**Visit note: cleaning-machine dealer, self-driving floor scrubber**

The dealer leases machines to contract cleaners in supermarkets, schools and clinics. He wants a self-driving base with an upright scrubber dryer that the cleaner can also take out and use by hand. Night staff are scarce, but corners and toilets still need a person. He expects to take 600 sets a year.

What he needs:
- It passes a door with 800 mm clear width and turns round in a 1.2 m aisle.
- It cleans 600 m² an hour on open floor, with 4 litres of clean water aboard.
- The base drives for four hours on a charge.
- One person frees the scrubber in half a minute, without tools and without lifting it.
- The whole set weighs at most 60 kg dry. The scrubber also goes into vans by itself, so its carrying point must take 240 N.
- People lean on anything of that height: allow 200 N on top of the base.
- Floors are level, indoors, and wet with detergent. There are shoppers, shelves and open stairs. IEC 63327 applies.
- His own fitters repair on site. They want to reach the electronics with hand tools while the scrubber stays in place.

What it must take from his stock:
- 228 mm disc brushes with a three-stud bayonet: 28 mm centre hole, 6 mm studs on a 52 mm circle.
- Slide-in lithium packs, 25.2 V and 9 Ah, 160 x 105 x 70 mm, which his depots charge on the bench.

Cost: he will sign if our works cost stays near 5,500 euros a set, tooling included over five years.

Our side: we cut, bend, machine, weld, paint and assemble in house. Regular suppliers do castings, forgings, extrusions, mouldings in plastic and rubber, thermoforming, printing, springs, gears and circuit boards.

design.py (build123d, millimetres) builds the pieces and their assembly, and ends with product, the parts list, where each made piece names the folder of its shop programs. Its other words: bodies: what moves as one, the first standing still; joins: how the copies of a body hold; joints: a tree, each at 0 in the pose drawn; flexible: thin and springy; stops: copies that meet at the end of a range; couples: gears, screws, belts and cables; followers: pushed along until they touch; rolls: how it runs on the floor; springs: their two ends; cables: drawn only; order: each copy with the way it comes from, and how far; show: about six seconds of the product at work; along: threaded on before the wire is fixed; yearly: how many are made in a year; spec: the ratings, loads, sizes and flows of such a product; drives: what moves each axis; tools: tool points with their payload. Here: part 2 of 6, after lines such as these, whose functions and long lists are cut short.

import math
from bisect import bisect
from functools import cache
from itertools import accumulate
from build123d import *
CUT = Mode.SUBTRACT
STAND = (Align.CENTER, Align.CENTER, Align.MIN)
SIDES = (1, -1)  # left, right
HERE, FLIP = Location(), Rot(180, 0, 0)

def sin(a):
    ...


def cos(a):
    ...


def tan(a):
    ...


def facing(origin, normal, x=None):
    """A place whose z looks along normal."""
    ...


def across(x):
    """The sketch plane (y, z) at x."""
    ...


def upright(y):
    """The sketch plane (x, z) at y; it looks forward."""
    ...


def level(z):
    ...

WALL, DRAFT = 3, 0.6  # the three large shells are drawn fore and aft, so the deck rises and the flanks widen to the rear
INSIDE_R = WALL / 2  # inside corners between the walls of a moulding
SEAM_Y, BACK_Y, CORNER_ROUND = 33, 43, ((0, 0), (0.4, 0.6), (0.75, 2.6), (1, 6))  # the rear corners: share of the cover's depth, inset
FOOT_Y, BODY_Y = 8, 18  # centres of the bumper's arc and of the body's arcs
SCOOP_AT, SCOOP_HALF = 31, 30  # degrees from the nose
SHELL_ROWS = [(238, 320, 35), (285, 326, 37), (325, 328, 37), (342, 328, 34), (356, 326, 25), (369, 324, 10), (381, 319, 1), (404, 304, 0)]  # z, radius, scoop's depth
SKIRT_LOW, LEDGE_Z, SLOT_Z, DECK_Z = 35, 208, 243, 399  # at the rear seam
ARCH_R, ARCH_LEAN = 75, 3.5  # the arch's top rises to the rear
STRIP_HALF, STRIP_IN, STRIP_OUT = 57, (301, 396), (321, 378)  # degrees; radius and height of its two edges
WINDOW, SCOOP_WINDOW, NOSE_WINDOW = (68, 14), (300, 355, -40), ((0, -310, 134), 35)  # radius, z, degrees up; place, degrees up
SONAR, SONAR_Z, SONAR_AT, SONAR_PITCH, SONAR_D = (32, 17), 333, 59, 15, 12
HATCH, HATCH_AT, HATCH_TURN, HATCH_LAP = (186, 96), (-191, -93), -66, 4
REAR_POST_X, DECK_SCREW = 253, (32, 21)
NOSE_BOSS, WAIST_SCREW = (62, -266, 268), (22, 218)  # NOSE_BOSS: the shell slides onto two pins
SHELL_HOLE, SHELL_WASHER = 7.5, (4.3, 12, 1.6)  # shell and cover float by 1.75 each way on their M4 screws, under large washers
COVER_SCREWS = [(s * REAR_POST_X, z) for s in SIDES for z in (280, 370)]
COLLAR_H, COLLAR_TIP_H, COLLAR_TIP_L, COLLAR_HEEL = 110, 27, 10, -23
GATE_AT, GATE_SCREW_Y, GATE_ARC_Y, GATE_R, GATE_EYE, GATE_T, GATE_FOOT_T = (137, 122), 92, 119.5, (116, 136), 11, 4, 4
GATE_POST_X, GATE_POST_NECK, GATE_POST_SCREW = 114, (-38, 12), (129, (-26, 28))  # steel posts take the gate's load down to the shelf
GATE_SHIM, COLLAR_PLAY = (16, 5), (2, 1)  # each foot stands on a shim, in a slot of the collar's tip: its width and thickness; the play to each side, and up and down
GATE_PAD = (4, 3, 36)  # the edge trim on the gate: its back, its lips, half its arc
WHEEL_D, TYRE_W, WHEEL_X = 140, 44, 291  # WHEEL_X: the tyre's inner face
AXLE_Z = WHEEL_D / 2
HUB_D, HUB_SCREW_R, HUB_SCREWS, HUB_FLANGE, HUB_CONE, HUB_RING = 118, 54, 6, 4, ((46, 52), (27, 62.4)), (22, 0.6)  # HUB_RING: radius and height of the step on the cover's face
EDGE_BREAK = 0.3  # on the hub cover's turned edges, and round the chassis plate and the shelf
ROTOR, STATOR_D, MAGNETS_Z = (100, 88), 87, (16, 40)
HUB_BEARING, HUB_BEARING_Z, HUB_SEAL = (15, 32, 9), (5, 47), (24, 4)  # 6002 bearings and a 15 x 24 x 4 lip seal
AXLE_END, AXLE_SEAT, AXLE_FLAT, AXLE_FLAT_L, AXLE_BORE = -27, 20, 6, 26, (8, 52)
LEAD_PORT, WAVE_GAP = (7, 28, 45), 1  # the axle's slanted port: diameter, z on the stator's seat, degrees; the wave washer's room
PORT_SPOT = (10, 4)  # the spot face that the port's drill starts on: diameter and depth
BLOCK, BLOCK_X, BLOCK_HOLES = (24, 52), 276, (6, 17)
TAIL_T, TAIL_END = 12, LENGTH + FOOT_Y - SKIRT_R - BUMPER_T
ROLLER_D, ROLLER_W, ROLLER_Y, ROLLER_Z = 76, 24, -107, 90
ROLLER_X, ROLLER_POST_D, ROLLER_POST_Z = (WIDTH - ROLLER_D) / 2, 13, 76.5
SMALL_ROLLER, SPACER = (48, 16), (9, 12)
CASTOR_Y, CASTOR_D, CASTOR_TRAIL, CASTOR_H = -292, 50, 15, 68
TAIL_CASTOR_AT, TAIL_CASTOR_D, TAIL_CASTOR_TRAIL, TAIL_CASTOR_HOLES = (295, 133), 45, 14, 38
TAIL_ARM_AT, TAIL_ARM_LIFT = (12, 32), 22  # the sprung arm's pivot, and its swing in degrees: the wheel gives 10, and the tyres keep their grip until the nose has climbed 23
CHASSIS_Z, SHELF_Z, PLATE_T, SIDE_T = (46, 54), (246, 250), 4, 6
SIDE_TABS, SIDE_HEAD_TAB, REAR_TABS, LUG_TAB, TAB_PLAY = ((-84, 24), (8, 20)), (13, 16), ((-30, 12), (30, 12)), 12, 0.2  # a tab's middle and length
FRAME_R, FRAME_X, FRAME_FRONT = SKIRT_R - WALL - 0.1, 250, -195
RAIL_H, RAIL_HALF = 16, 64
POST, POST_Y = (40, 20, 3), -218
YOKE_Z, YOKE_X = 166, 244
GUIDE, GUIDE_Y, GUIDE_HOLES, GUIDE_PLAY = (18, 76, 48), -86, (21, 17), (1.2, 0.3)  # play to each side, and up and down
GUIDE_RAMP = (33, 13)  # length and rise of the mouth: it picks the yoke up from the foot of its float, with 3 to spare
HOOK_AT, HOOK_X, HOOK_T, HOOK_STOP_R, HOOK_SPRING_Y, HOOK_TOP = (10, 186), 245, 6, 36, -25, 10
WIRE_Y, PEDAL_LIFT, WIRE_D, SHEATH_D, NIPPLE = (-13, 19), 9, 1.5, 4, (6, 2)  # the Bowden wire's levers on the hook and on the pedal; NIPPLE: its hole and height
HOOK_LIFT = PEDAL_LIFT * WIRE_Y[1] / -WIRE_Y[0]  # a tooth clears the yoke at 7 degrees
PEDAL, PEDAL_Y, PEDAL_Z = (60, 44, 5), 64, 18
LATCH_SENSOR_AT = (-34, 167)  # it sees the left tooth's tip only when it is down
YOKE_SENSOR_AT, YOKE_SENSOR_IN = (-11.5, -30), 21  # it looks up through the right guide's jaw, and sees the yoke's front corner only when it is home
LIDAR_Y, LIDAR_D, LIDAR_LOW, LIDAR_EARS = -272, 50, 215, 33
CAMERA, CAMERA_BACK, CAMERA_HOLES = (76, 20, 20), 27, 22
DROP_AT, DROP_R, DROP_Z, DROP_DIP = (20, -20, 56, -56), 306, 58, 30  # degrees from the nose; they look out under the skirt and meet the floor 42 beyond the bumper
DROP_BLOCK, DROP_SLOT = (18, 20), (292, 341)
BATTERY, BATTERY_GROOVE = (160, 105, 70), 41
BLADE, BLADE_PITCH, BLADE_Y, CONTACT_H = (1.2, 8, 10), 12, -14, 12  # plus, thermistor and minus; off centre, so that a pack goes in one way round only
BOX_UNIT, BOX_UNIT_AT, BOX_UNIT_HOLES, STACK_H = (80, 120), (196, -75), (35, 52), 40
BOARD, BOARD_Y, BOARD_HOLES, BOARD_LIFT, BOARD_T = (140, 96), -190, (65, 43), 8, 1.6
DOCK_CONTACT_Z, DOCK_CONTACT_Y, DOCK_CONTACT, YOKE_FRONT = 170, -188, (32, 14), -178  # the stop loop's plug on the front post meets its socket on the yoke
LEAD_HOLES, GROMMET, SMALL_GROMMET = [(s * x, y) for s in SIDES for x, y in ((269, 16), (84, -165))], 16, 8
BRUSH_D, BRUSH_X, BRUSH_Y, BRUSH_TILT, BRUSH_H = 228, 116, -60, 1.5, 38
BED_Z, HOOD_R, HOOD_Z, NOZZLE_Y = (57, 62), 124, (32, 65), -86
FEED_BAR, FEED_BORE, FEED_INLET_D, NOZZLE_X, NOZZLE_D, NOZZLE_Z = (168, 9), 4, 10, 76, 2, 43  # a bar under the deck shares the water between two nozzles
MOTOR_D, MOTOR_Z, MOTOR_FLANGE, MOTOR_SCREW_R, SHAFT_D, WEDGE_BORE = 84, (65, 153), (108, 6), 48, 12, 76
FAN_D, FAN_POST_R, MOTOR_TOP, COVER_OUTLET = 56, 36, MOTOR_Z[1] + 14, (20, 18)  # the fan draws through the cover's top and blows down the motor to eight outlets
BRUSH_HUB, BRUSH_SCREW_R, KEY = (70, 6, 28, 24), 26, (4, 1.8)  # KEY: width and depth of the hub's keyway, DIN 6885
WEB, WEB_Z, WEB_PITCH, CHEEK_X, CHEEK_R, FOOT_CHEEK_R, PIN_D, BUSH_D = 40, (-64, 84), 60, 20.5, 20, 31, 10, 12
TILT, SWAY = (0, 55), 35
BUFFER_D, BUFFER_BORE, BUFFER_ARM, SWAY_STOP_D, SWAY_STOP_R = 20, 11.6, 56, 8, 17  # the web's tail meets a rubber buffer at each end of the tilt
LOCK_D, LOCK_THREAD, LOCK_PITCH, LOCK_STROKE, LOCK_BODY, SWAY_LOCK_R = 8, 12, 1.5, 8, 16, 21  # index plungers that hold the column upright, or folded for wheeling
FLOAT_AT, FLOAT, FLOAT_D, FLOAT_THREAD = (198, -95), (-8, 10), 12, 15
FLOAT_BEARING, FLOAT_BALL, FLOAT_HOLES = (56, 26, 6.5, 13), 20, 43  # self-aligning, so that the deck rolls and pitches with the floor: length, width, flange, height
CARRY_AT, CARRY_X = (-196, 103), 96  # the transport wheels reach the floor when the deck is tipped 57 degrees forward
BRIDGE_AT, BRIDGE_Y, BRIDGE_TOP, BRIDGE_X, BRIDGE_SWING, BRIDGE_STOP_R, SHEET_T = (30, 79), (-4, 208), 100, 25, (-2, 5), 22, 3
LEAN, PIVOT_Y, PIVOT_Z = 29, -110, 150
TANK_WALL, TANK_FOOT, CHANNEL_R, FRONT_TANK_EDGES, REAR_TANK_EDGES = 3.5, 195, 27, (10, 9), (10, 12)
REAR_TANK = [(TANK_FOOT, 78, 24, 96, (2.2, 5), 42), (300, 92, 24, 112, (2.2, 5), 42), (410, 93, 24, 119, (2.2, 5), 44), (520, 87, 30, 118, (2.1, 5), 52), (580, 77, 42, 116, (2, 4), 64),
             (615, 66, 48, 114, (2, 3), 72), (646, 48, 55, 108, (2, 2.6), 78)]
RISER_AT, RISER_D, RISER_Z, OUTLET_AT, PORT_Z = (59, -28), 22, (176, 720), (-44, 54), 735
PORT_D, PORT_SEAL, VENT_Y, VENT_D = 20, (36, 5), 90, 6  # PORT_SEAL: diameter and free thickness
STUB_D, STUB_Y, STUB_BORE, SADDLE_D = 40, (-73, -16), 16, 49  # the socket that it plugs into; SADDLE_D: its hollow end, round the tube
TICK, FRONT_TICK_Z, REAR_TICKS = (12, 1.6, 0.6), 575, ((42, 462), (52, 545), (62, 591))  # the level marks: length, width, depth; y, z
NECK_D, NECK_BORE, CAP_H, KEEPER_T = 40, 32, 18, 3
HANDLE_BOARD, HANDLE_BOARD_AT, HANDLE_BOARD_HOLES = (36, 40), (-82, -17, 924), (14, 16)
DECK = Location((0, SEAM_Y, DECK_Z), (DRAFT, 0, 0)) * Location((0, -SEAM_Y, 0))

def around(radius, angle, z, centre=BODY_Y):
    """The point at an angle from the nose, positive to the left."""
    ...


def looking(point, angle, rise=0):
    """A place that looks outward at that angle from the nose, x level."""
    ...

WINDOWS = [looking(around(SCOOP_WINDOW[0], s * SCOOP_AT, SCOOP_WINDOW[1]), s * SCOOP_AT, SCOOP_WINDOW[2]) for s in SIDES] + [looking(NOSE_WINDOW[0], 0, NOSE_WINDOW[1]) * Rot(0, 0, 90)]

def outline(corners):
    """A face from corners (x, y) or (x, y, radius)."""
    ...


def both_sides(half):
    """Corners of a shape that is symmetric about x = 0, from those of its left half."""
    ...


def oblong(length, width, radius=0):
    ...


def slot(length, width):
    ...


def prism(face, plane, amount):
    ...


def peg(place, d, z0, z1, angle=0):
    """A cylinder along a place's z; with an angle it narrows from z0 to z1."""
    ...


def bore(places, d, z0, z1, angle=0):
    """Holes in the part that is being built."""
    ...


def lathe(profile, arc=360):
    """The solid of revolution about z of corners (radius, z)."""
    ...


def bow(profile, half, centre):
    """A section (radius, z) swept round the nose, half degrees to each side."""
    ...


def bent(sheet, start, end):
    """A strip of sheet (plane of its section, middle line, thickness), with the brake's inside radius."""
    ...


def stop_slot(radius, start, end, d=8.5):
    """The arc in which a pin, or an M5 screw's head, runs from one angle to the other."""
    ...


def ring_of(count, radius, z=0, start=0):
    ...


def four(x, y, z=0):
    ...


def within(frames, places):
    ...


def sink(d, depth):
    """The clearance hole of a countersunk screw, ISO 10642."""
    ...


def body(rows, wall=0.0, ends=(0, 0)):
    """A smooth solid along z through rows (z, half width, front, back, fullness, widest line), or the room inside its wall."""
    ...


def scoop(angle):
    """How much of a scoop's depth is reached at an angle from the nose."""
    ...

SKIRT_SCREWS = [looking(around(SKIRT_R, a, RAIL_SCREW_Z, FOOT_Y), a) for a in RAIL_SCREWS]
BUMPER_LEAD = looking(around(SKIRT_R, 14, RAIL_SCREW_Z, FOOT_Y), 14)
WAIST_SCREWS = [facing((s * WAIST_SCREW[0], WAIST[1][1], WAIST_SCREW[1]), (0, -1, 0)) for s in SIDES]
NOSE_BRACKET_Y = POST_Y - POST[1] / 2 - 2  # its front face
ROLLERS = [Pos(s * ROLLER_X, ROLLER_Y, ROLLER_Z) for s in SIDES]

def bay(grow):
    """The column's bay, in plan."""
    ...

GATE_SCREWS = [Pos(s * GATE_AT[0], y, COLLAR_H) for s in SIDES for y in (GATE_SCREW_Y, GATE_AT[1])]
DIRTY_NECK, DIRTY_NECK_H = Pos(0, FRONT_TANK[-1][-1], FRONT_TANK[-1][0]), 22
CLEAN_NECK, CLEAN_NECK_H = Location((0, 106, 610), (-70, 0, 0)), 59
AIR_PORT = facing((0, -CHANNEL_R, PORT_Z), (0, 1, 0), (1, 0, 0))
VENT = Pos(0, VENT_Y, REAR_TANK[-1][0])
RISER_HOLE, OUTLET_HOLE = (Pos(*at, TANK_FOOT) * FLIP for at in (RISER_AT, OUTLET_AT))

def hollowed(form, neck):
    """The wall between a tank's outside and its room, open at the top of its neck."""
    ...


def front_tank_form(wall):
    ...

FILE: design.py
def tick(form, start, way):
    """A level mark, engraved where a line from outside meets a tank."""
    point, normal = form.find_intersection_points(Axis(start, way))[0]
    return prism(slot(*TICK[:2]), Plane(point, Vector(0, 0, 1).cross(normal), normal).offset(-TICK[2]), 2)


def front_tick():
    return tick(front_tank_form(0), (0, -200, FRONT_TICK_Z), (0, 1, 0))


def rear_ticks():
    return [tick(rear_tank_form(0), (200, *at), (-1, 0, 0)) for at in REAR_TICKS]


def make_front_tank():
    with BuildPart() as tank:
        add(hollowed(front_tank_form, DIRTY_NECK * Pos(0, 0, DIRTY_NECK_H)))
        add(front_tick(), mode=CUT)
        bore([AIR_PORT], STUB_D + 0.1, 14, -8)  # the air leaves into the column tube
        bore([RISER_HOLE], RISER_D + 0.1, 1, -6)
    return tank.part


@cache
def rear_tank_form(wall):
    r = NECK_D / 2 - wall
    with BuildPart() as form:
        add(body(REAR_TANK, wall, REAR_TANK_EDGES))
        add(lathe([(0, -18), (r + 7, -18), (r + 4, 31 - 0.4 * wall), (r, 36 - 0.4 * wall), (r, CLEAN_NECK_H - wall), (0, CLEAN_NECK_H - wall)]).moved(CLEAN_NECK))
        fillet(form.edges().filter_by(lambda edge: edge.is_closed).sort_by(Axis.Y)[0], wall + 2)
    return form.part


def make_rear_tank():
    with BuildPart() as tank:
        add(hollowed(rear_tank_form, CLEAN_NECK * Pos(0, 0, CLEAN_NECK_H)))
        add(rear_ticks(), mode=CUT)
        bore([OUTLET_HOLE], 12, 1, -6)
        bore([VENT], VENT_D, 1, -6)
    return tank.part


# ---------------------------------------------------------------- the welded frame
WHEELS = [facing((s * WHEEL_X, 0, AXLE_Z), (s, 0, 0), (0, 0, 1)) for s in SIDES]
BLOCKS = [Pos(s * BLOCK_X, 0, CHASSIS_Z[1]) for s in SIDES]
TAIL_Z = AXLE_Z + AXLE_FLAT
CLAMP_SCREWS = within(BLOCKS, four(*BLOCK_HOLES, TAIL_Z + TAIL_T - CHASSIS_Z[1]))
DROPS = [looking(around(DROP_R, a, DROP_Z, FOOT_Y), a, -DROP_DIP) for a in DROP_AT]
SIDE_PLATES = [across(x).location for x in (FRAME_X, -FRAME_X - SIDE_T)]
GUIDES = [Location((s * FRAME_X, GUIDE_Y, YOKE_Z), (0, 90 - 90 * s, 0)) for s in SIDES]
HOOK_STOP_AT = (HOOK_AT[0] - HOOK_STOP_R, HOOK_AT[1])
CASTOR_SEAT = (upright(CASTOR_Y), [(x * s, z) for s in (-1, 1) for x, z in ((82, CHASSIS_Z[1] + 1.5), (56, CHASSIS_Z[1] + 1.5), (38, CASTOR_H + 1.5))[::-s]], 3)
REAR_POST_Y = BACK_Y - WALL
REAR_POST = (across(0), [(REAR_POST_Y - PLATE_T / 2, SHELF_Z[1]), *((y, DECK_Z - WALL - PLATE_T / 2 + (y - SEAM_Y) * tan(DRAFT)) for y in (REAR_POST_Y - PLATE_T / 2, 10))], PLATE_T)
LIDAR = Pos(0, LIDAR_Y, SHELF_Z[1])
LIDAR_SCREWS = [LIDAR * Pos(s * LIDAR_EARS, 0, 4) for s in SIDES]
CAMERA_STANDS = [Location(around(SCOOP_WINDOW[0], s * SCOOP_AT, 0), s * SCOOP_AT) for s in SIDES]
STAND_HOLES = [Pos(s * 18, 53, SHELF_Z[1] + 2) for s in SIDES]
BATTERY_PLACE = Location((*HATCH_AT, SHELF_Z[1]), HATCH_TURN)
CRADLE_HOLES = [Pos(s * 55, 0, 3) for s in SIDES]
STACK = Pos(*BOX_UNIT_AT, SHELF_Z[1])
BOARD_PLACE = Pos(0, BOARD_Y, SHELF_Z[1] + BOARD_LIFT)
SPRING_SEATS = [Pos(s * HOOK_X, HOOK_AT[0] + HOOK_SPRING_Y, SHELF_Z[0]) * FLIP for s in SIDES]
WIRE_AT = [(s * HOOK_X, HOOK_AT[0] + y) for s, y in zip(SIDES, WIRE_Y)]
ADJUSTERS = [Pos(*at, SHELF_Z[1]) for at in WIRE_AT]
SHELF_THREADS = LIDAR_SCREWS + within(CAMERA_STANDS, STAND_HOLES) + within([BATTERY_PLACE], CRADLE_HOLES) + within([STACK], four(*BOX_UNIT_HOLES)) + SPRING_SEATS
POST_SCREWS = [facing((0, NOSE_BRACKET_Y, z), (0, -1, 0)) for z in (214, 226)]
DOCK_PLUG = facing((0, POST_Y + POST[1] / 2, DOCK_CONTACT_Z), (0, 1, 0), (1, 0, 0))
DOCK_PLUG_SCREWS = [DOCK_PLUG * Pos(s * 12, 0, 3) for s in SIDES]
DOCK_SOCKET_SCREWS = [Pos(s * 12, YOKE_FRONT + 7, YOKE_Z + PLATE_T / 2 + 4) for s in SIDES]
GATE_POST_SCREWS = [Pos(s * GATE_POST_SCREW[0], y, SHELF_Z[0] - SHEET_T) * FLIP for s in SIDES for y in GATE_POST_SCREW[1]]


def tab(middle, length, root, tip):
    """A tab on a plate's edge, which stands in a slot of the next plate."""
    return Pos(middle, (root + tip) / 2) * oblong(length, abs(tip - root))


def tab_slot(x, y, width, length):
    return Pos(x, y) * oblong(width + TAB_PLAY, length + TAB_PLAY)


def make_chassis_plate():
    with BuildPart() as plate:
        with BuildSketch(level(CHASSIS_Z[0])):
            with Locations((0, FOOT_Y)):
                Circle(FRAME_R)
            add(outline(both_sides([(400, -400), (400, -ARCH_R - 1), (WHEEL_X - 3, -ARCH_R - 1, 4), (WHEEL_X - 3, 28, 4)])), mode=Mode.INTERSECT)
            add(outline(both_sides([(FRAME_X - 2, 40), (FRAME_X - 2, -112, 30), (170, FRAME_FRONT, 30)])), mode=CUT)
            with Locations((0, CASTOR_Y - 50)):  # room for the castor to swivel
                SlotCenterToCenter(100, 98, rotation=90, mode=CUT)
            with Locations([Location(around(sum(DROP_SLOT) / 2, a, 0, FOOT_Y), a) for a in DROP_AT]):
                Rectangle(DROP_BLOCK[0], DROP_SLOT[1] - DROP_SLOT[0], mode=CUT)
            add([tab_slot(s * FRAME_X, y, 2 * SIDE_T, length) for s in SIDES for y, length in SIDE_TABS], mode=CUT)
            add(Pos(0, POST_Y) * oblong(POST[0] + TAB_PLAY, POST[1] + TAB_PLAY, POST[2] + 1), mode=CUT)
        extrude(amount=CHASSIS_Z[1] - CHASSIS_Z[0])
        bore(CLAMP_SCREWS, 6, 0, -45)
        bore(ROLLERS, 8.2, 0, -50)  # a bolt holds each roller post in its place for welding
    return plate.part


def make_drop_block():
    side, length = DROP_BLOCK
    with BuildPart() as block:
        Box(side, side, length)
        bore([HERE], 12, -length, length)
    return block.part


def make_side_plate():
    with BuildPart() as plate:
        with BuildSketch():
            add(outline([(-124, CHASSIS_Z[1]), (27, CHASSIS_Z[1]), (27, SHELF_Z[0]), (-6, SHELF_Z[0]), (-6, 195, 3), (-124, 195, 8)]))
            add([*(tab(*at, CHASSIS_Z[1], CHASSIS_Z[0] + 1) for at in SIDE_TABS), tab(*SIDE_HEAD_TAB, SHELF_Z[0], SHELF_Z[1] - 0.5)])
            with Locations((-70, 106)):
                RectangleRounded(60, 66, 12, mode=CUT)
            with Locations((0, 104)):  # way for the wheel's lead
                SlotOverall(84, 18, rotation=90, mode=CUT)
            with Locations(within([Pos(GUIDE_Y, YOKE_Z)], four(*GUIDE_HOLES))):
                Circle(2, mode=CUT)
            for at, d in ((HOOK_AT, 6), (HOOK_STOP_AT, 5), (LATCH_SENSOR_AT, 8)):
                with Locations(at):
                    Circle(d / 2, mode=CUT)
        extrude(amount=SIDE_T)
    return plate.part


def make_front_post():
    with BuildPart() as post:
        with BuildSketch(Plane((0, POST_Y, CHASSIS_Z[0]))):
            RectangleRounded(*POST[:2], POST[2] + 1)
            RectangleRounded(POST[0] - 2 * POST[2], POST[1] - 2 * POST[2], 1, mode=CUT)
        extrude(amount=SHELF_Z[0] - CHASSIS_Z[0])
        bore(POST_SCREWS + DOCK_PLUG_SCREWS, 3, 0, -8)
    return post.part


def make_bumper_rail():
    z = CHASSIS_Z[1]
    with BuildPart() as rail:
        add(bow([(FRAME_R - PLATE_T, z), (FRAME_R, z), (FRAME_R, z + RAIL_H), (FRAME_R - PLATE_T, z + RAIL_H)], RAIL_HALF, FOOT_Y))
        bore(SKIRT_SCREWS, 4, 0, -12)
        bore([BUMPER_LEAD], SMALL_GROMMET, 0, -12)
    return rail.part


def make_castor_seat():
    with BuildPart() as seat:
        add(bent(CASTOR_SEAT, -22, 22))
        bore([Pos(0, CASTOR_Y, CASTOR_H)], 10.5, -1, 4)
    return seat.part


def make_roller_post():
    with BuildPart() as post:
        add(make_sleeve(8, ROLLER_POST_D, ROLLER_POST_Z - CHASSIS_Z[1]))
    return post.part


def make_shelf():
    r, depth = SHELL_ROWS[0][1] - 4, SHELL_ROWS[0][2]
    at = lambda a: tuple(around(r - depth * scoop(a), a, 0))[:2]
    with BuildPart() as shelf:
        with BuildSketch(level(SHELF_Z[0])):
            with BuildLine():
                for s in SIDES:
                    for angles in ((0, 9, 16), (16, 31, 46), (46, 53, 60), (60, 75, 90)):
                        ThreePointArc(*(at(s * a) for a in angles))
                Polyline(at(90), (r - 1, REAR_POST_Y), (1 - r, REAR_POST_Y), at(-90))
            make_face()
            add(bay(0) & oblong(2 * (GATE_POST_X + SHEET_T + 4), 400), mode=CUT)
            with Locations((0, LIDAR_Y - 25)):
                SlotCenterToCenter(50, LIDAR_D + 1, rotation=90, mode=CUT)
            with Locations(*LEAD_HOLES):
                Circle(GROMMET / 2, mode=CUT)
            for s in SIDES:
                add([tab_slot(s * (FRAME_X + SIDE_T / 2), SIDE_HEAD_TAB[0], SIDE_T, SIDE_HEAD_TAB[1]), tab_slot(s * NOSE_BOSS[0], NOSE_BOSS[1] + PLATE_T / 2, LUG_TAB, PLATE_T),
                     *(tab_slot(s * REAR_POST_X + x, REAR_POST_Y, length, 2 * PLATE_T) for x, length in REAR_TABS)], mode=CUT)
        extrude(amount=SHELF_Z[1] - SHELF_Z[0])
        bore(SHELF_THREADS, 4, 1, -10)
        bore(ADJUSTERS, 8, 1, -10)
        bore(GATE_POST_SCREWS, 6, 0, -10)
        bore(within([BOARD_PLACE], four(*BOARD_HOLES)), 3, 0, -13)
    return shelf.part


def make_rear_post():
    with BuildPart() as post:
        add(bent(REAR_POST, -42, 42))
        add([prism(tab(*at, SHELF_Z[1], SHELF_Z[0]), upright(REAR_POST_Y), PLATE_T) for at in REAR_TABS])
        bore([DECK * Pos(s * DECK_SCREW[0], DECK_SCREW[1]) for s in SIDES], 4, 0, -8)
        bore([facing((0, BACK_Y, z), (0, 1, 0)) for _, z in COVER_SCREWS[:2]], 4, 0, -8)
    return post.part


def make_nose_lug():
    _, y, z = NOSE_BOSS
    with BuildPart() as lug:
        with BuildSketch(upright(y + PLATE_T)):
            add([outline(both_sides([(9, SHELF_Z[1]), (9, z + 8, 4)])), tab(0, LUG_TAB, SHELF_Z[1], SHELF_Z[0] + 0.5)])
        extrude(amount=PLATE_T)
        bore([facing((0, y, z), (0, 1, 0))], 4, 0, PLATE_T)
    return lug.part

def make_left_gate_post():
    """It stands in the bay, bolted under the shelf; its head lies under the collar's tip and takes the gate's screws."""
    t, (screw_x, (front, rear)) = SHEET_T, GATE_POST_SCREW
    x, low, high = GATE_POST_X + t / 2, SHELF_Z[0] - t / 2, COLLAR_H - WALL - COLLAR_PLAY[1] - t / 2
    foot, head = (front - 12, rear + 12), (GATE_SCREW_Y - 12, GATE_AT[1] + 9)
    on_deck = lambda y, z, *radius: (*tuple((DECK * Pos(0, y, z)).position)[1:], *radius)
    web = [(foot[0], low + 8), (foot[1], low + 8), (foot[1], low + 20), (GATE_POST_NECK[1], low + 80, 40), on_deck(GATE_POST_NECK[1], 24, 20), on_deck(head[1], high - 14), on_deck(head[1], high - 8),
           on_deck(head[0], high - 8), on_deck(GATE_POST_NECK[0], 34, 30), (GATE_POST_NECK[0], low + 80, 40), (foot[0], low + 20)]
    with BuildPart() as post:
        add(prism(outline(web), across(GATE_POST_X), t))
        add(bent((upright(0), [(x, low + 10), (x, low), (screw_x + 12, low)], t), -foot[1], -foot[0]))
        add(bent((Plane(DECK * upright(0).location), [(x, high - 8), (x, high), (GATE_AT[0] + 12, high)], t), -head[1], -head[0]))
        bore(GATE_POST_SCREWS[:2], 6.6, 0, -t)
        bore([DECK * place for place in GATE_SCREWS[:2]], 5.5, 0, -GATE_SHIM[1] - t)
    return post.part


def make_right_gate_post():
    with BuildPart() as post:
        add(mirror(make_left_gate_post(), Plane.YZ, mode=Mode.PRIVATE))
    return post.part


# ---------------------------------------------------------------- drive wheels: z runs outward from the tyre's inner face
HUB_SCREW_PLACES = ring_of(HUB_SCREWS, HUB_SCREW_R, TYRE_W + HUB_FLANGE, 30)
BEARING_SEAT = HUB_BEARING[1] - 0.02  # N7
DRUM_BORES = [(HUB_SEAL[0], HUB_BEARING_Z[0]), (BEARING_SEAT, HUB_BEARING_Z[0] + HUB_BEARING[2]), (ROTOR[0] - 6, MAGNETS_Z[0]), (ROTOR[0], TYRE_W)]  # diameter, up to z
COVER_SPIGOT, COVER_RECESS, COVER_TOP = TYRE_W - 3, 80, HUB_CONE[1][1] + HUB_RING[1] + 1


def drum_inside():
    floors = [0] + [z for _, z in DRUM_BORES]
    corners = [(d / 2, z) for (d, top), floor in zip(DRUM_BORES, floors) for z in (floor, top)]
    return [*corners[:3], (corners[3][0], corners[3][1] - 0.5), (corners[3][0] + 0.5, corners[3][1]), *corners[4:-1], (ROTOR[0] / 2, TYRE_W - 0.5), (ROTOR[0] / 2 + 0.5, TYRE_W)]


def make_hub_drum():
    with BuildPart() as drum:
        add(lathe([*drum_inside(), (HUB_D / 2 - 0.5, TYRE_W), (HUB_D / 2, TYRE_W - 0.5), (HUB_D / 2, 0)]))
        bore(HUB_SCREW_PLACES, 3, 0, -HUB_FLANGE - 9)
        bore(HUB_SCREW_PLACES, 2.5, 0, -HUB_FLANGE - 12)
    return drum.part


def cover_faces():
    """The hub cover's outside from its rim to the axis, its spigot, and its inside from the mouth down. The edges that a hand meets are broken."""
    rim, seat, floor = TYRE_W + HUB_FLANGE, HUB_BEARING_Z[1], HUB_BEARING_Z[1] + HUB_BEARING[2]
    spigot, r = ROTOR[0] / 2 - 0.02, BEARING_SEAT / 2
    broken = lambda radius, z: [(radius, z - EDGE_BREAK), (radius - EDGE_BREAK, z)]
    return ([*broken(HUB_D / 2, rim), (HUB_CONE[0][0], rim), *HUB_CONE, (HUB_RING[0], HUB_CONE[1][1]), *broken(HUB_RING[0], COVER_TOP - 1), (12, COVER_TOP - 1), *broken(12, COVER_TOP)],
            [(spigot - 0.5, COVER_SPIGOT), (spigot, COVER_SPIGOT + 0.5), (spigot, TYRE_W), (HUB_D / 2 - EDGE_BREAK, TYRE_W), (HUB_D / 2, TYRE_W + EDGE_BREAK)],
            [(COVER_RECESS / 2, COVER_SPIGOT), (COVER_RECESS / 2, seat), (r + 0.5, seat), (r, seat + 0.5), (r, floor), (13, floor), (13, floor + 2)])


def make_hub_cover():
    outside, spigot, inside = cover_faces()
    with BuildPart() as cover:
        add(lathe([*spigot, *outside, (6, COVER_TOP), (6, COVER_TOP - 1), (0, COVER_TOP - 1), (0, inside[-1][1]), *inside[::-1]]))
        add([sink(3, HUB_FLANGE + 1).moved(place) for place in HUB_SCREW_PLACES], mode=CUT)
    return cover.part


def axle_profile():
    """The drum's bearing stands against a shoulder; the cover's slides on its g6 journal, and a wave washer takes up the lengths."""
    r, start, end = HUB_BEARING[0] / 2, HUB_BEARING_Z[0] + HUB_BEARING[2], HUB_BEARING_Z[1] - WAVE_GAP
    top, seat, journal = HUB_BEARING_Z[1] + HUB_BEARING[2], AXLE_SEAT / 2, r - 0.005
    return [(r - 0.5, AXLE_END), (r, AXLE_END + 0.5), (r, start), (seat, start), (seat, end - 0.3), (seat - 0.3, end), (journal, end), (journal, top - 0.5), (r - 0.5, top)]


AXLE_PORT = facing((-AXLE_SEAT / 2, 0, LEAD_PORT[1]), (-sin(LEAD_PORT[2]), 0, cos(LEAD_PORT[2])), (0, 1, 0))
PORT_DEPTH = AXLE_SEAT / 2 / sin(LEAD_PORT[2])


def make_axle():
    with BuildPart() as axle:
        add(lathe([(0, AXLE_END), *axle_profile(), (0, axle_profile()[-1][1])]))
        bore([HERE], AXLE_BORE[0], AXLE_END, AXLE_END + AXLE_BORE[1])  # for the motor's lead, which is potted in it
        bore([AXLE_PORT], PORT_SPOT[0], PORT_SPOT[0], -PORT_SPOT[1])
        bore([AXLE_PORT], LEAD_PORT[0], 0, -PORT_DEPTH)
        with Locations((AXLE_FLAT, 0, AXLE_END)):
            Box(4, 16, AXLE_FLAT_L, align=(Align.MIN, Align.CENTER, Align.MIN), mode=CUT)
    return axle.part


def make_wave_washer():
    """Three waves, 1.8 high when free; it is drawn 0.15 into each face that it presses on."""
    t, swing = 0.4, (WAVE_GAP + 0.3 - 0.4) / 2
    wave = lambda r: Edge.make_spline([Vector(r * cos(a), r * sin(a), (WAVE_GAP - t) / 2 + swing * cos(3 * a)) for a in range(0, 360, 15)], periodic=True, parameters=list(range(25)))
    with BuildPart() as washer:
        add(Solid.extrude(Face.make_surface_from_curves(wave(HUB_BEARING[0] / 2 + 0.15), wave(AXLE_SEAT / 2)), (0, 0, t)))
    return washer.part


def make_tyre():
    r = HUB_D / 2 + 0.03
    with BuildPart() as tyre:
        add(lathe([(r, 0), (WHEEL_D / 2, 0, 5), (WHEEL_D / 2, TYRE_W, 8), (r, TYRE_W)]))
    return tyre.part


def make_sleeve(bore_d, outer_d, length):
    """A plain ring or tube that stands on z = 0."""
    with BuildPart() as ring:
        with BuildSketch():
            Circle(outer_d / 2)
            Circle(bore_d / 2, mode=CUT)
        extrude(amount=length)
    return ring.part


def make_stator():
    """A wound stator of 18 teeth, pressed on with retaining compound; its leads reach the axle's port through a slot."""
    with BuildPart() as stator:
        with BuildSketch():
            Circle(STATOR_D / 2)
            Circle(AXLE_SEAT / 2 - 0.025, mode=CUT)
            with Locations((-AXLE_SEAT / 2, 0)):
                Rectangle(14, 8, mode=CUT)
            with PolarLocations(STATOR_D / 2 - 6, 18):
                Rectangle(16, 3, mode=CUT)
        extrude(amount=MAGNETS_Z[1] - MAGNETS_Z[0])
    return stator.part


BLOCK_H = TAIL_Z - CHASSIS_Z[1] - 0.1  # the tail plate meets the axle's flat before the block


def make_axle_block():
    with BuildPart() as block:
        Box(*BLOCK, BLOCK_H, align=STAND)
        bore([facing((0, 0, AXLE_Z - CHASSIS_Z[1]), (1, 0, 0))], HUB_BEARING[0] + 0.02, -20, 20)
        bore(four(*BLOCK_HOLES), 6.6, 0, BLOCK_H)
    return block.part


TAIL_CASTORS = [Pos(s * TAIL_CASTOR_AT[0], TAIL_CASTOR_AT[1]) for s in SIDES]
TAIL_SCREWS = within(TAIL_CASTORS, [place * FLIP for place in four(TAIL_CASTOR_HOLES / 2, TAIL_CASTOR_HOLES / 2, TAIL_Z - 3)])


def make_tail_plate():
    inner, outer = BLOCK_X - 14, TAIL_CASTOR_AT[0] + 27
    with BuildPart() as plate:
        with BuildSketch():
            add(outline([(inner, -27, 3), (WHEEL_X - 1, -27, 3), (WHEEL_X - 1, 78, 6), (outer, 96, 12), (outer, TAIL_END, 5), (inner + 6, TAIL_END, 5), (inner, 100, 40)]))
            with Locations(within([Pos(BLOCK_X)], four(*BLOCK_HOLES))):
                Circle(3.3, mode=CUT)
            with Locations(TAIL_CASTOR_AT):
                with GridLocations(TAIL_CASTOR_HOLES, TAIL_CASTOR_HOLES, 2, 2):
                    Circle(2.5, mode=CUT)
        extrude(amount=TAIL_T / 2, both=True)
    return plate.part


# ---------------------------------------------------------------- bought castors and rollers
def make_castor_stem():
    with BuildPart() as stem:
        add(lathe([(0, CASTOR_H - 14), (4, CASTOR_H - 14), (4, CASTOR_H - 6), (12, CASTOR_H - 6), (12, CASTOR_H), (5, CASTOR_H), (5, CASTOR_H + 15), (0, CASTOR_H + 15)]))
    return stem.part


def make_castor_fork():
    r = CASTOR_D / 2
    with BuildPart() as fork:
        add(peg(HERE, 24, CASTOR_D + 1, CASTOR_H - 6))
        with BuildSketch(across(0)):
            add(outline([(-CASTOR_TRAIL - r + 3, r - 8, 6), (10, r - 8, 6), (10, CASTOR_D + 3), (-CASTOR_TRAIL - r + 3, CASTOR_D + 3, 22)]))
            with Locations((-CASTOR_TRAIL, r)):
                Circle(4.05, mode=CUT)
        extrude(amount=5, both=True)
        bore([HERE], 8.1, CASTOR_H - 14, CASTOR_H)
    return fork.part


def make_twin_wheel():
    r = CASTOR_D / 2
    with BuildPart() as wheel:
        add(lathe([(0, -21), (r, -21, 4), (r, -5.1, 1), (4, -5.1), (4, 5.1), (r, 5.1, 1), (r, 21, 4), (0, 21)]))
    return wheel.part


def make_tail_castor_plate():
    with BuildPart() as plate:
        extrude(level(TAIL_Z) * oblong(50, 50, 5), amount=-3)
        add([peg(HERE, 34, TAIL_Z - 3, TAIL_Z - 9), peg(HERE, 8, TAIL_Z - 9, TAIL_Z - 13)])
        bore(four(TAIL_CASTOR_HOLES / 2, TAIL_CASTOR_HOLES / 2, TAIL_Z), 5.5, 0, -3)
    return plate.part


TAIL_PIVOT, TAIL_AXLE = (facing((0, *at), (1, 0, 0)) for at in (TAIL_ARM_AT, (-TAIL_CASTOR_TRAIL, TAIL_CASTOR_D / 2)))


def make_tail_castor_fork():
    top, (y, z) = TAIL_Z - 9, TAIL_ARM_AT
    with BuildPart() as fork:
        add(peg(HERE, 43, top - 4, top))
        extrude(across(0) * outline([(-16, top - 3), (y - 5, z - 7, 5), (y + 7, z - 7, 5), (16, top - 3)]), amount=14, both=True)
        with Locations((0, 0, top - 4)):
            Box(22.8, 80, 60, align=(Align.CENTER, Align.CENTER, Align.MAX), mode=CUT)
        add(peg(TAIL_PIVOT, 6, -15, 15))
        bore([HERE], 8.1, top - 4, top)
    return fork.part


def make_tail_castor_arm():
    """It carries the wheel; its spring is inside the unit."""
    with BuildPart() as arm:
        with BuildSketch(across(0)):
            SlotArc(Edge.make_line(TAIL_ARM_AT, (-TAIL_CASTOR_TRAIL, TAIL_CASTOR_D / 2)), 13)
        extrude(amount=11.2, both=True)
        Box(18.4, 100, 100, mode=CUT)
        add(peg(TAIL_AXLE, 6, -11.2, 11.2))
        bore([TAIL_PIVOT], 6.1, -12, 12)
    return arm.part


def make_wheel(bore_d, d, width, crown):
    with BuildPart() as wheel:
        add(lathe([(bore_d / 2, 1), (d / 2 - crown - 0.5, 1), (d / 2, 1, crown), (d / 2, width - 1, crown), (bore_d / 2, width - 1)]))
    return wheel.part


def make_roller_spacer():
    return make_sleeve(*SPACER, ROLLER_Z - ROLLER_POST_Z)


def make_roller_core():
    with BuildPart() as core:
        add(make_sleeve(12.6, 48, ROLLER_W - 2).moved(Pos(0, 0, 1)))
        bore(ring_of(8, 17), 8, 0, ROLLER_W)
    return core.part


# ---------------------------------------------------------------- the dock but for its pedal
HOOK_PLACES = [Pos(s * HOOK_X, *HOOK_AT) for s in SIDES]
HOOK_SEATS = [facing((s * FRAME_X, *HOOK_AT), (-s, 0, 0)) for s in SIDES]
GUIDE_DEPTH = GUIDE[0] - FRAME_X + YOKE_X + GUIDE_PLAY[0]
YOKE_SENSOR_SEAT = Pos(*YOKE_SENSOR_AT, GUIDE[2] / 2)
HOOK_BUSH = (FRAME_X - HOOK_X - HOOK_T / 2, HOOK_T + 0.3)
TREAD = HOOK_PLACES[1] * Pos(HOOK_T - PEDAL[0] / 2, PEDAL_Y, PEDAL_Z)
WIRE_HOLES = [facing((y, HOOK_TOP, 0), (0, 1, 0)) for y in WIRE_Y]  # drilled down from the edge, for the wire to reach its nipple


def guide_slot():
    """The yoke's way in the guide, seen from the bay: (y, z) of its upper flank."""
    half = PLATE_T / 2 + GUIDE_PLAY[1]
    return [(-GUIDE[1] / 2, half), (GUIDE[1] / 2 - GUIDE_RAMP[0], half), (GUIDE[1] / 2, half + GUIDE_RAMP[1])]


def make_dock_guide():
    with BuildPart() as guide:
        Box(*GUIDE, align=(Align.MAX, Align.CENTER, Align.CENTER))
        with BuildSketch(across(-GUIDE[0])):
            Polygon(*((y, -z) for y, z in guide_slot()), *guide_slot()[::-1], align=None)
        extrude(amount=GUIDE_DEPTH, mode=CUT)
        bore(within([across(0).location], four(*GUIDE_HOLES)), 4.5, 0, -GUIDE[0])
        bore([YOKE_SENSOR_SEAT], 8, 0, -GUIDE[2] / 2)
    return guide.part


def hook_blank(tail, wire_y, lift):
    """A hook seen from the side, about its pivot: the tooth has a ramp behind and a face along its swing in front, 0.8 behind the yoke."""
    tang = [(HOOK_SPRING_Y + y, HOOK_TOP + z) for y, z in ((4, 0), (3.5, 7), (-3.5, 7), (-4, 0))]
    with BuildSketch() as hook:
        add(outline([*tang, (-32, HOOK_TOP), (-46, 6, 4), (-51.5, 0, 4), (-51.5, -12), (-49.2, -18), (-46.8, -23.5, 1), (-28, -15, 8), *tail]))
        Circle(5.1, mode=CUT)
        with Locations((wire_y, NIPPLE[1])):
            Circle(NIPPLE[0] / 2, mode=CUT)
        add(stop_slot(HOOK_STOP_R, 180, 180 + lift), mode=CUT)
    return hook.sketch


def make_hook():
    with BuildPart() as hook:
        extrude(hook_blank([(12, -13, 10), (12, HOOK_TOP, 8)], WIRE_Y[0], HOOK_LIFT), amount=HOOK_T / 2, both=True)
        bore(WIRE_HOLES[:1], WIRE_D + 1, 0, NIPPLE[1] - HOOK_TOP)
    return hook.part


def make_pedal_lever():
    start, end, seat = PEDAL_Y - PEDAL[1] / 2, PEDAL_Y + PEDAL[1] / 2 - 3, PEDAL_Z - PEDAL[2]
    with BuildPart() as lever:
        extrude(hook_blank([(8, -14, 10), (start, -10, 20), (end, -2, 3), (end, seat), (start, seat), (start - 8, HOOK_TOP)], WIRE_Y[1], PEDAL_LIFT), amount=HOOK_T / 2, both=True)
        bore(WIRE_HOLES[1:], WIRE_D + 1, 0, NIPPLE[1] - HOOK_TOP)
    return lever.part


def make_wire_nipple():
    """The wire is pushed through its cross hole and clamped by the grub screw in its end."""
    with BuildPart() as nipple:
        Cylinder(NIPPLE[0] / 2 - 0.05, HOOK_T)
        bore([facing((0, 0, 0), (0, 1, 0))], WIRE_D + 0.3, -4, 4)
        with BuildSketch(level(HOOK_T / 2)):
            RegularPolygon(1, 6)
        extrude(amount=-1.2, mode=CUT)
    return nipple.part


def make_pedal_tread():
    with BuildPart() as tread:
        extrude(oblong(*PEDAL[:2], 4), amount=-PEDAL[2])
    return tread.part


def make_pedal_pad():
    with BuildPart() as pad:
        extrude(oblong(*PEDAL[:2], 4), amount=3)
        with BuildSketch(level(3)):
            with GridLocations(0, 9, 1, 5):
                SlotOverall(PEDAL[0] - 8, 4)
        extrude(amount=2.5)
    return pad.part


def hook_bush_profile():
    collar, journal = HOOK_BUSH
    return [(3.3, 0), (8, 0), (8, collar), (5, collar), (5, collar + journal - 0.3), (4.7, collar + journal), (3.3, collar + journal)]


def make_hook_bush():
    with BuildPart() as bush:
        add(lathe(hook_bush_profile()))
    return bush.part


def make_adjuster():
    """The Bowden sheath stands on it; screwing it out takes up the wire's slack."""
    with BuildPart() as adjuster:
        add(make_barrel(8, -8, 14))
        bore([HERE], SHEATH_D + 0.2, 6, 14)
        bore([HERE], WIRE_D + 1, -8, 6)
    return adjuster.part


def make_spring(wire, outer, fitted_length, **_):
    return make_sleeve(outer - 2 * wire, outer, fitted_length)


GATE_PLACE = DECK * Pos(0, 0, COLLAR_H + COLLAR_PLAY[1] + GATE_FOOT_T)
GATE_OPEN = 180 - math.degrees(math.asin((GATE_EYE + 4.25) / (GATE_AT[1] - GATE_SCREW_Y)))  # its tab meets the foot's screw


def make_gate():
    x, y = GATE_AT
    with BuildPart() as gate:
        with BuildSketch():
            with Locations((0, GATE_ARC_Y)):
                Circle(GATE_R[1])
            add(outline([(x + GATE_EYE, y - GATE_EYE, GATE_EYE), (x + GATE_EYE, y + 76, 8), (90, y + 76), (90, y - GATE_EYE)]))
            add(outline([(-x - GATE_EYE, y - GATE_EYE, GATE_EYE), (-90, y - GATE_EYE), (-90, y + 60), (-x - GATE_EYE, y + GATE_EYE, 8)]))
            with Locations((0, GATE_ARC_Y)):
                Circle(GATE_R[0], mode=CUT)
            with Locations((0, y - GATE_EYE)):
                Rectangle(400, 200, align=(Align.CENTER, Align.MAX), mode=CUT)
            for side, d in zip(SIDES, (5.2, 6)):  # the pivot, and the lock pin
                with Locations((side * x, y)):
                    Circle(d / 2, mode=CUT)
        extrude(amount=GATE_T)
    return gate.part


def make_gate_pad():
    back, lip, half = GATE_PAD
    r = GATE_R[0]
    section = [(r - back, -lip, 1), (r + 7, -lip), (r + 7, 0), (r, 0), (r, GATE_T), (r + 7, GATE_T), (r + 7, GATE_T + lip - 1), (r - back, GATE_T + lip - 1, 2.5)]
    with BuildPart() as pad:
        add(lathe(section, 2 * half).moved(Location((0, GATE_ARC_Y, 0), 90 - half)))
    return pad.part


def make_gate_foot():
    """Its toe reaches on under the gate's arm, so that both ends of the gate lie on steel."""
    pitch = GATE_AT[1] - GATE_SCREW_Y
    with BuildPart() as foot:
        with BuildSketch():
            add(outline([(-12, -pitch - 11, 4), (12, -pitch - 11, 4), (12, 8, 4), (-20, 37, 3), (-27, 37, 2), (-20, 0, 20), (-12, -12, 20)]))
            with Locations((0, 0), (0, -pitch)):
                Circle(2.6, mode=CUT)
        extrude(amount=GATE_FOOT_T / 2, both=True)
    return foot.part


def make_gate_shim():
    (width, t), pitch = GATE_SHIM, GATE_AT[1] - GATE_SCREW_Y
    with BuildPart() as shim:
        with BuildSketch():
            with Locations((0, -pitch / 2)):
                SlotCenterToCenter(pitch, width, rotation=90)
            with Locations((0, 0), (0, -pitch)):
                Circle(2.75, mode=CUT)
        extrude(amount=t)
    return shim.part


LOCK_PIN = [(2, -18), (2.5, -17), (2.5, 0), (5, 0), (5, 3), (9, 4), (9, 8, 2)]


def make_lock_pin():
    with BuildPart() as pin:
        add(lathe([(0, LOCK_PIN[0][1]), *LOCK_PIN, (0, LOCK_PIN[-1][1])]))
    return pin.part


# ---------------------------------------------------------------- sensors, brackets and electronics
def camera_back(rise):
    """Where a camera's bracket passes behind its window (inward, up), and the way up along the bracket."""
    return Vector(cos(rise), -sin(rise)) * (CAMERA_BACK + 1), Vector(sin(rise), cos(rise))


def stand_path():
    back, up = camera_back(SCOOP_WINDOW[2])
    top, knee = (Vector(0, SCOOP_WINDOW[1]) + back + up * k for k in (8, -24))
    return [(knee.X + 25, SHELF_Z[1] + 1), (knee.X, SHELF_Z[1] + 1), (knee.X, knee.Y), (top.X, top.Y)]


def nose_path():
    back, up = camera_back(NOSE_WINDOW[1])
    middle, y = Vector(NOSE_WINDOW[0][1:]) + back, NOSE_BRACKET_Y + 1
    return [(y, 234), tuple(middle + up * ((y - middle.X) / up.X))[:2], tuple(middle - up * 31)[:2]][::-1]


CAMERA_STAND, NOSE_BRACKET = (across(0), stand_path(), 2), (across(0), nose_path(), 2)
CAMERA_SCREWS = within(WINDOWS, [Pos(s * CAMERA_HOLES, 0, -CAMERA_BACK - 2) * FLIP for s in SIDES])
BATTERY_CRADLE = (upright(0), [(s * (BATTERY[0] / 2 - 1.3), z) for s in (-1, 1) for z in (70, 1.5)[::-s]], 3)


def make_camera_stand():
    with BuildPart() as stand:
        add(bent(CAMERA_STAND, -29, 29))
        bore(STAND_HOLES, 4.5, 1, -3)
        bore([CAMERA_STANDS[0].inverse() * place for place in CAMERA_SCREWS[:2]], 3.4, 1, -3)
    return stand.part


def make_nose_bracket():
    with BuildPart() as bracket:
        add(bent(NOSE_BRACKET, -14, 14))
        add(prism(Pos(0, WAIST_SCREW[1]) * oblong(2 * WAIST_SCREW[0] + 14, 14, 4), upright(NOSE_BRACKET_Y), -NOSE_BRACKET[2]))
        bore(WAIST_SCREWS, 3, 0, -20)
        bore(POST_SCREWS, 3.4, 1, -3)
        bore(CAMERA_SCREWS[4:], 3.4, 1, -3)
    return bracket.part


def make_battery_cradle():
    with BuildPart() as cradle:
        add(bent(BATTERY_CRADLE, -20, 20))
        bore(CRADLE_HOLES, 4.5, 0, -3)
    return cradle.part


def blades(play):
    """A contact's blades, or with play their slots in a pack."""
    return [prism(Pos(k * BLADE_PITCH, BLADE_Y) * oblong(BLADE[0] + play / 10, BLADE[1] + play), level(0), BLADE[2] + play) for k in (-1, 0, 1)]


def make_dock_plug():
    """Its two sprung pins are drawn pressed in by 3; the pin between them opens the socket's shorting contact."""
    reach = DOCK_CONTACT_Y - DOCK_PLUG.position.Y
    with BuildPart() as plug:
        extrude(oblong(*DOCK_CONTACT, 2), amount=3)
        extrude(oblong(17, DOCK_CONTACT[1] - 2, 1), amount=reach - 3)
        add([peg(Pos(6 * k), 2.5, reach - 3, reach) for k in (-1, 0, 1)])
        bore([DOCK_PLUG.inverse() * place for place in DOCK_PLUG_SCREWS], 3.4, 0, -3)
    return plug.part


def make_dock_socket():
    """Its pads are wide enough for the yoke's play."""
    (width, high), top = DOCK_CONTACT, YOKE_Z + PLATE_T / 2
    with BuildPart() as socket:
        extrude(upright(DOCK_CONTACT_Y) * Pos(0, DOCK_CONTACT_Z) * oblong(width, high, 1), amount=DOCK_CONTACT_Y - YOKE_FRONT)
        extrude(level(top) * Pos(0, YOKE_FRONT + 6) * oblong(width, 12), amount=4)
        bore(DOCK_SOCKET_SCREWS, 3.4, 0, -4)
    return socket.part


def make_cradle_contact():
    with BuildPart() as contact:
        extrude(oblong(130, 40, 3), amount=-CONTACT_H)
        add(blades(0))
        bore(CRADLE_HOLES, 4.5, 0, -CONTACT_H - 3)
        bore(CRADLE_HOLES, 8.5, 0, -10)
    return contact.part


CONTACT_SCREWS = [facing((s * 16, -BATTERY[2] / 2 - WALL, -CONTACT_H / 2), (0, -1, 0)) for s in SIDES]


def make_tray_contact():
    with BuildPart() as contact:
        extrude(Pos(0, 15 - BATTERY[2] / 2) * oblong(48, 30, 1), amount=-CONTACT_H)
        add(blades(0))
        bore(CONTACT_SCREWS, 4, 0, -WALL - 8)
    return contact.part


def make_battery():
    """A groove in each end takes a rail, and the socket in its foot a contact's blades. It is pulled out by the rib between two recesses, and charged off the machine."""
    length, high, thick = BATTERY
    with BuildPart() as pack:
        Box(length, thick, high, align=STAND)
        fillet(pack.edges().filter_by(Axis.X), 9)
        fillet([edge for end in pack.faces().filter_by(Axis.X) for edge in end.edges()], INSIDE_R)
        with Locations((length / 2, 0, 0), (-length / 2, 0, 0)):
            Box(6, BATTERY_GROOVE, 2 * high, mode=CUT)
        chamfer(pack.edges().filter_by(Axis.Y).group_by(Axis.Z)[0].sort_by(SortBy.LENGTH)[-2:], 3.5)
        with Locations((0, 15, high), (0, -15, high)):
            Box(80, 20, 32, mode=CUT)
        add(blades(1), mode=CUT)
    return pack.part


def make_camera():
    with BuildPart() as camera:
        extrude(level(-CAMERA_BACK) * oblong(*CAMERA[:2], 5), amount=CAMERA[2])
        bore([Pos(x, 0, CAMERA[2] - CAMERA_BACK) for x in (-25, -8, 8, 25)], 8, 0, -0.6)
        bore([Pos(s * CAMERA_HOLES, 0, -CAMERA_BACK) for s in SIDES], 3, 0, 7)
    return camera.part


def make_lidar():
    r, low = LIDAR_D / 2, LIDAR_LOW - SHELF_Z[1]
    with BuildPart() as lidar:
        add(lathe([(0, low), (r - 2, low, 3), (r - 2, low + 18), (r, low + 19), (r, 28, 2), (0, 28)]))
        extrude(slot(2 * LIDAR_EARS + 14, 14), amount=4)
        bore([Pos(s * LIDAR_EARS) for s in SIDES], 4.5, 0, 4)
    return lidar.part


def make_sonar():
    barrels = [Pos(s * SONAR_PITCH / 2) for s in SIDES]
    with BuildPart() as sonar:
        extrude(slot(*SONAR), amount=1.2)
        add([peg(place, SONAR_D - 0.2, 0, -14) for place in barrels])
        bore(barrels, SONAR_D - 1, 0.8, 2)
    return sonar.part


def make_barrel(d, low, high):
    """A threaded barrel with its lock nut on z = 0."""
    with BuildPart() as barrel:
        add(peg(HERE, d, low, high))
        with BuildSketch():
            RegularPolygon(d * 0.8, 6)
        extrude(amount=3)
    return barrel.part


def make_cased_unit(size, case, holes, hole_d, flange=3):
    """A bought unit on a flange with mounting holes."""
    with BuildPart() as unit:
        extrude(oblong(*size, 3), amount=flange)
        extrude(oblong(*case[:2], 4), amount=case[2])
        bore(holes, hole_d, 0, flange)
    return unit.part


def make_board(size, holes, hole_d):
    with BuildPart() as board:
        extrude(oblong(*size, 2), amount=BOARD_T)
        bore(holes, hole_d, 0, BOARD_T)
    return board.part


HANDLE_BOARD_SCREWS = [Pos(s * HANDLE_BOARD_HOLES[0], s * HANDLE_BOARD_HOLES[1], BOARD_T) for s in SIDES]


def make_power_board():
    return make_board(BOARD, four(*BOARD_HOLES), 3.2)


def make_handle_board():
    return make_board(HANDLE_BOARD, [Pos(place.position.X, place.position.Y) for place in HANDLE_BOARD_SCREWS], 2.7)


def make_standoff(d, length, stud):
    """Hexagon spacer: a stud below z = 0 and a tapped hole at its top."""
    with BuildPart() as standoff:
        with BuildSketch():
            RegularPolygon({3: 5.5, 4: 7}[d] / 2, 6, major_radius=False)
        extrude(amount=length)
        add(peg(HERE, d, 0, -stud))
        bore([Pos(0, 0, length)], d, 0, -min(length - 1.5, 10))
    return standoff.part


def make_grommet(hole, length=4):
    """A flanged rubber bush for a cable's way through sheet."""
    r = hole / 2
    with BuildPart() as grommet:
        add(lathe([(r - 1.2, -length), (r + 0.2, -length), (r + 0.2, 0), (r + 1.5, 0), (r + 1.5, 1.5, 0.7), (r - 1.2, 1.5, 0.7)]))
    return grommet.part


def make_screw_cap():
    """It is pushed over the head of an M4 button screw, and hides its washer."""
    r, high = SHELL_WASHER[1] / 2 + 0.1, SHELL_WASHER[2]
    with BuildPart() as cap:
        add(lathe([(r, 0), (7, 0), (7, high + 3.6, 3), (0, high + 3.6), (0, high + 2.4), (3.78, high + 2.4), (3.78, high + 0.1), (r, high + 0.1)]))
    return cap.part


def make_stop_body():
    """For the 22.3 mm panel hole of IEC 60947-5-1; so shallow that it goes on with the shell."""
    with BuildPart() as button:
        add(lathe([(0, -14), (11, -14), (11, 0), (15.5, 0), (15.5, 11, 1), (12.6, 11), (12.6, 4), (0, 4)]))
    return button.part


def make_stop_head():
    with BuildPart() as head:
        add(lathe([(0, 7), (12.5, 7), (12.5, 16), (21, 16), (21, 21, 3), (0, 24)]))
    return head.part


def make_power_button():
    with BuildPart() as button:
        add(lathe([(0, -26), (7, -26), (7, -12), (8, -12), (8, 0), (9.5, 0), (8.5, 1.5), (6, 1.5), (6, 1), (0, 1)]))
    return button.part

def make_led_tape():
    (r0, z0), (r1, z1) = STRIP_IN, STRIP_OUT
    seat = [(r0 + (r1 - r0) * f, z0 + (z1 - z0) * f) for f in (0.35, 0.7)]
    with BuildPart() as tape:
        add(bow([*seat, *((r + 1, z + 1) for r, z in seat[::-1])], STRIP_HALF - 3, BODY_Y))
    return tape.part


# ---------------------------------------------------------------- the scrubber's deck; the discs lean toward each other, which pulls it forward
DISCS = [Location((s * BRUSH_X, BRUSH_Y, BRUSH_D / 2 * sin(BRUSH_TILT)), (0, -s * BRUSH_TILT, 0)) * Rot(0, 0, 90 - 90 * s) for s in SIDES]
MOTOR_SCREWS = ring_of(4, MOTOR_SCREW_R, MOTOR_Z[0] + MOTOR_FLANGE[1], 45)
MOTOR_COVER_SCREWS = ring_of(2, FAN_POST_R, MOTOR_TOP + WALL, 90)
BRUSH_SCREWS = [place * FLIP for place in ring_of(3, BRUSH_SCREW_R, BRUSH_H, 60)]
FLOATS = [Pos(s * FLOAT_AT[0], FLOAT_AT[1]) for s in SIDES]
BUFFER_AT = [tuple((Location((0, PIVOT_Y, PIVOT_Z), (-tilt, 0, 0)) * Pos(0, s * (WEB + BUFFER_D) / 2, -BUFFER_ARM)).position)[1:] for tilt, s in zip(TILT, SIDES)]
TILT_LOCK_AT = (PIVOT_Y - (WEB + LOCK_D) / 2, PIVOT_Z - (WEB + LOCK_D) / 2 / tan(TILT[1] / 2))  # ahead of the tail when the column is upright, behind it when it is folded
TILT_LOCK = facing((CHEEK_X + PLATE_T, *TILT_LOCK_AT), (1, 0, 0))
HOOD_SCREWS = [Pos(s * x, y, HOOD_Z[1]) for s in SIDES for x, y in ((60, -132), (176, 4))]
CHEEKS = [across(x).location for x in (CHEEK_X, -CHEEK_X - PLATE_T)]
PUMP = Pos(0, -40, BED_Z[1])
PUMP_HOLES = [Pos(0, s * 30) for s in SIDES]
FEED_Z = BED_Z[0] - FEED_BAR[1] / 2
FEED_SCREWS = [Pos(s * 12, NOZZLE_Y - 11, BED_Z[0] - 5) * FLIP for s in SIDES]
FEED_ENDS = [facing((s * FEED_BAR[0] / 2, NOZZLE_Y, FEED_Z), (-s, 0, 0)) for s in SIDES]
NOZZLES = [Pos(s * NOZZLE_X, NOZZLE_Y) for s in SIDES]
CARRY_WHEELS = [facing((s * CARRY_X, *CARRY_AT), (s, 0, 0)) for s in SIDES]
FLOAT_BEARINGS = [place * Pos(0, 0, YOKE_Z + PLATE_T / 2) for place in FLOATS]
FLOAT_BOLTS = [Pos(0, s * FLOAT_HOLES / 2, FLOAT_BEARING[2]) for s in SIDES]
FLOAT_TOP, FLOAT_REST = YOKE_Z + PLATE_T / 2 + FLOAT_BEARING[3], YOKE_Z - PLATE_T / 2 - FLOAT[1]  # off the base, the yoke rests on the posts' shoulders and the cheeks' noses
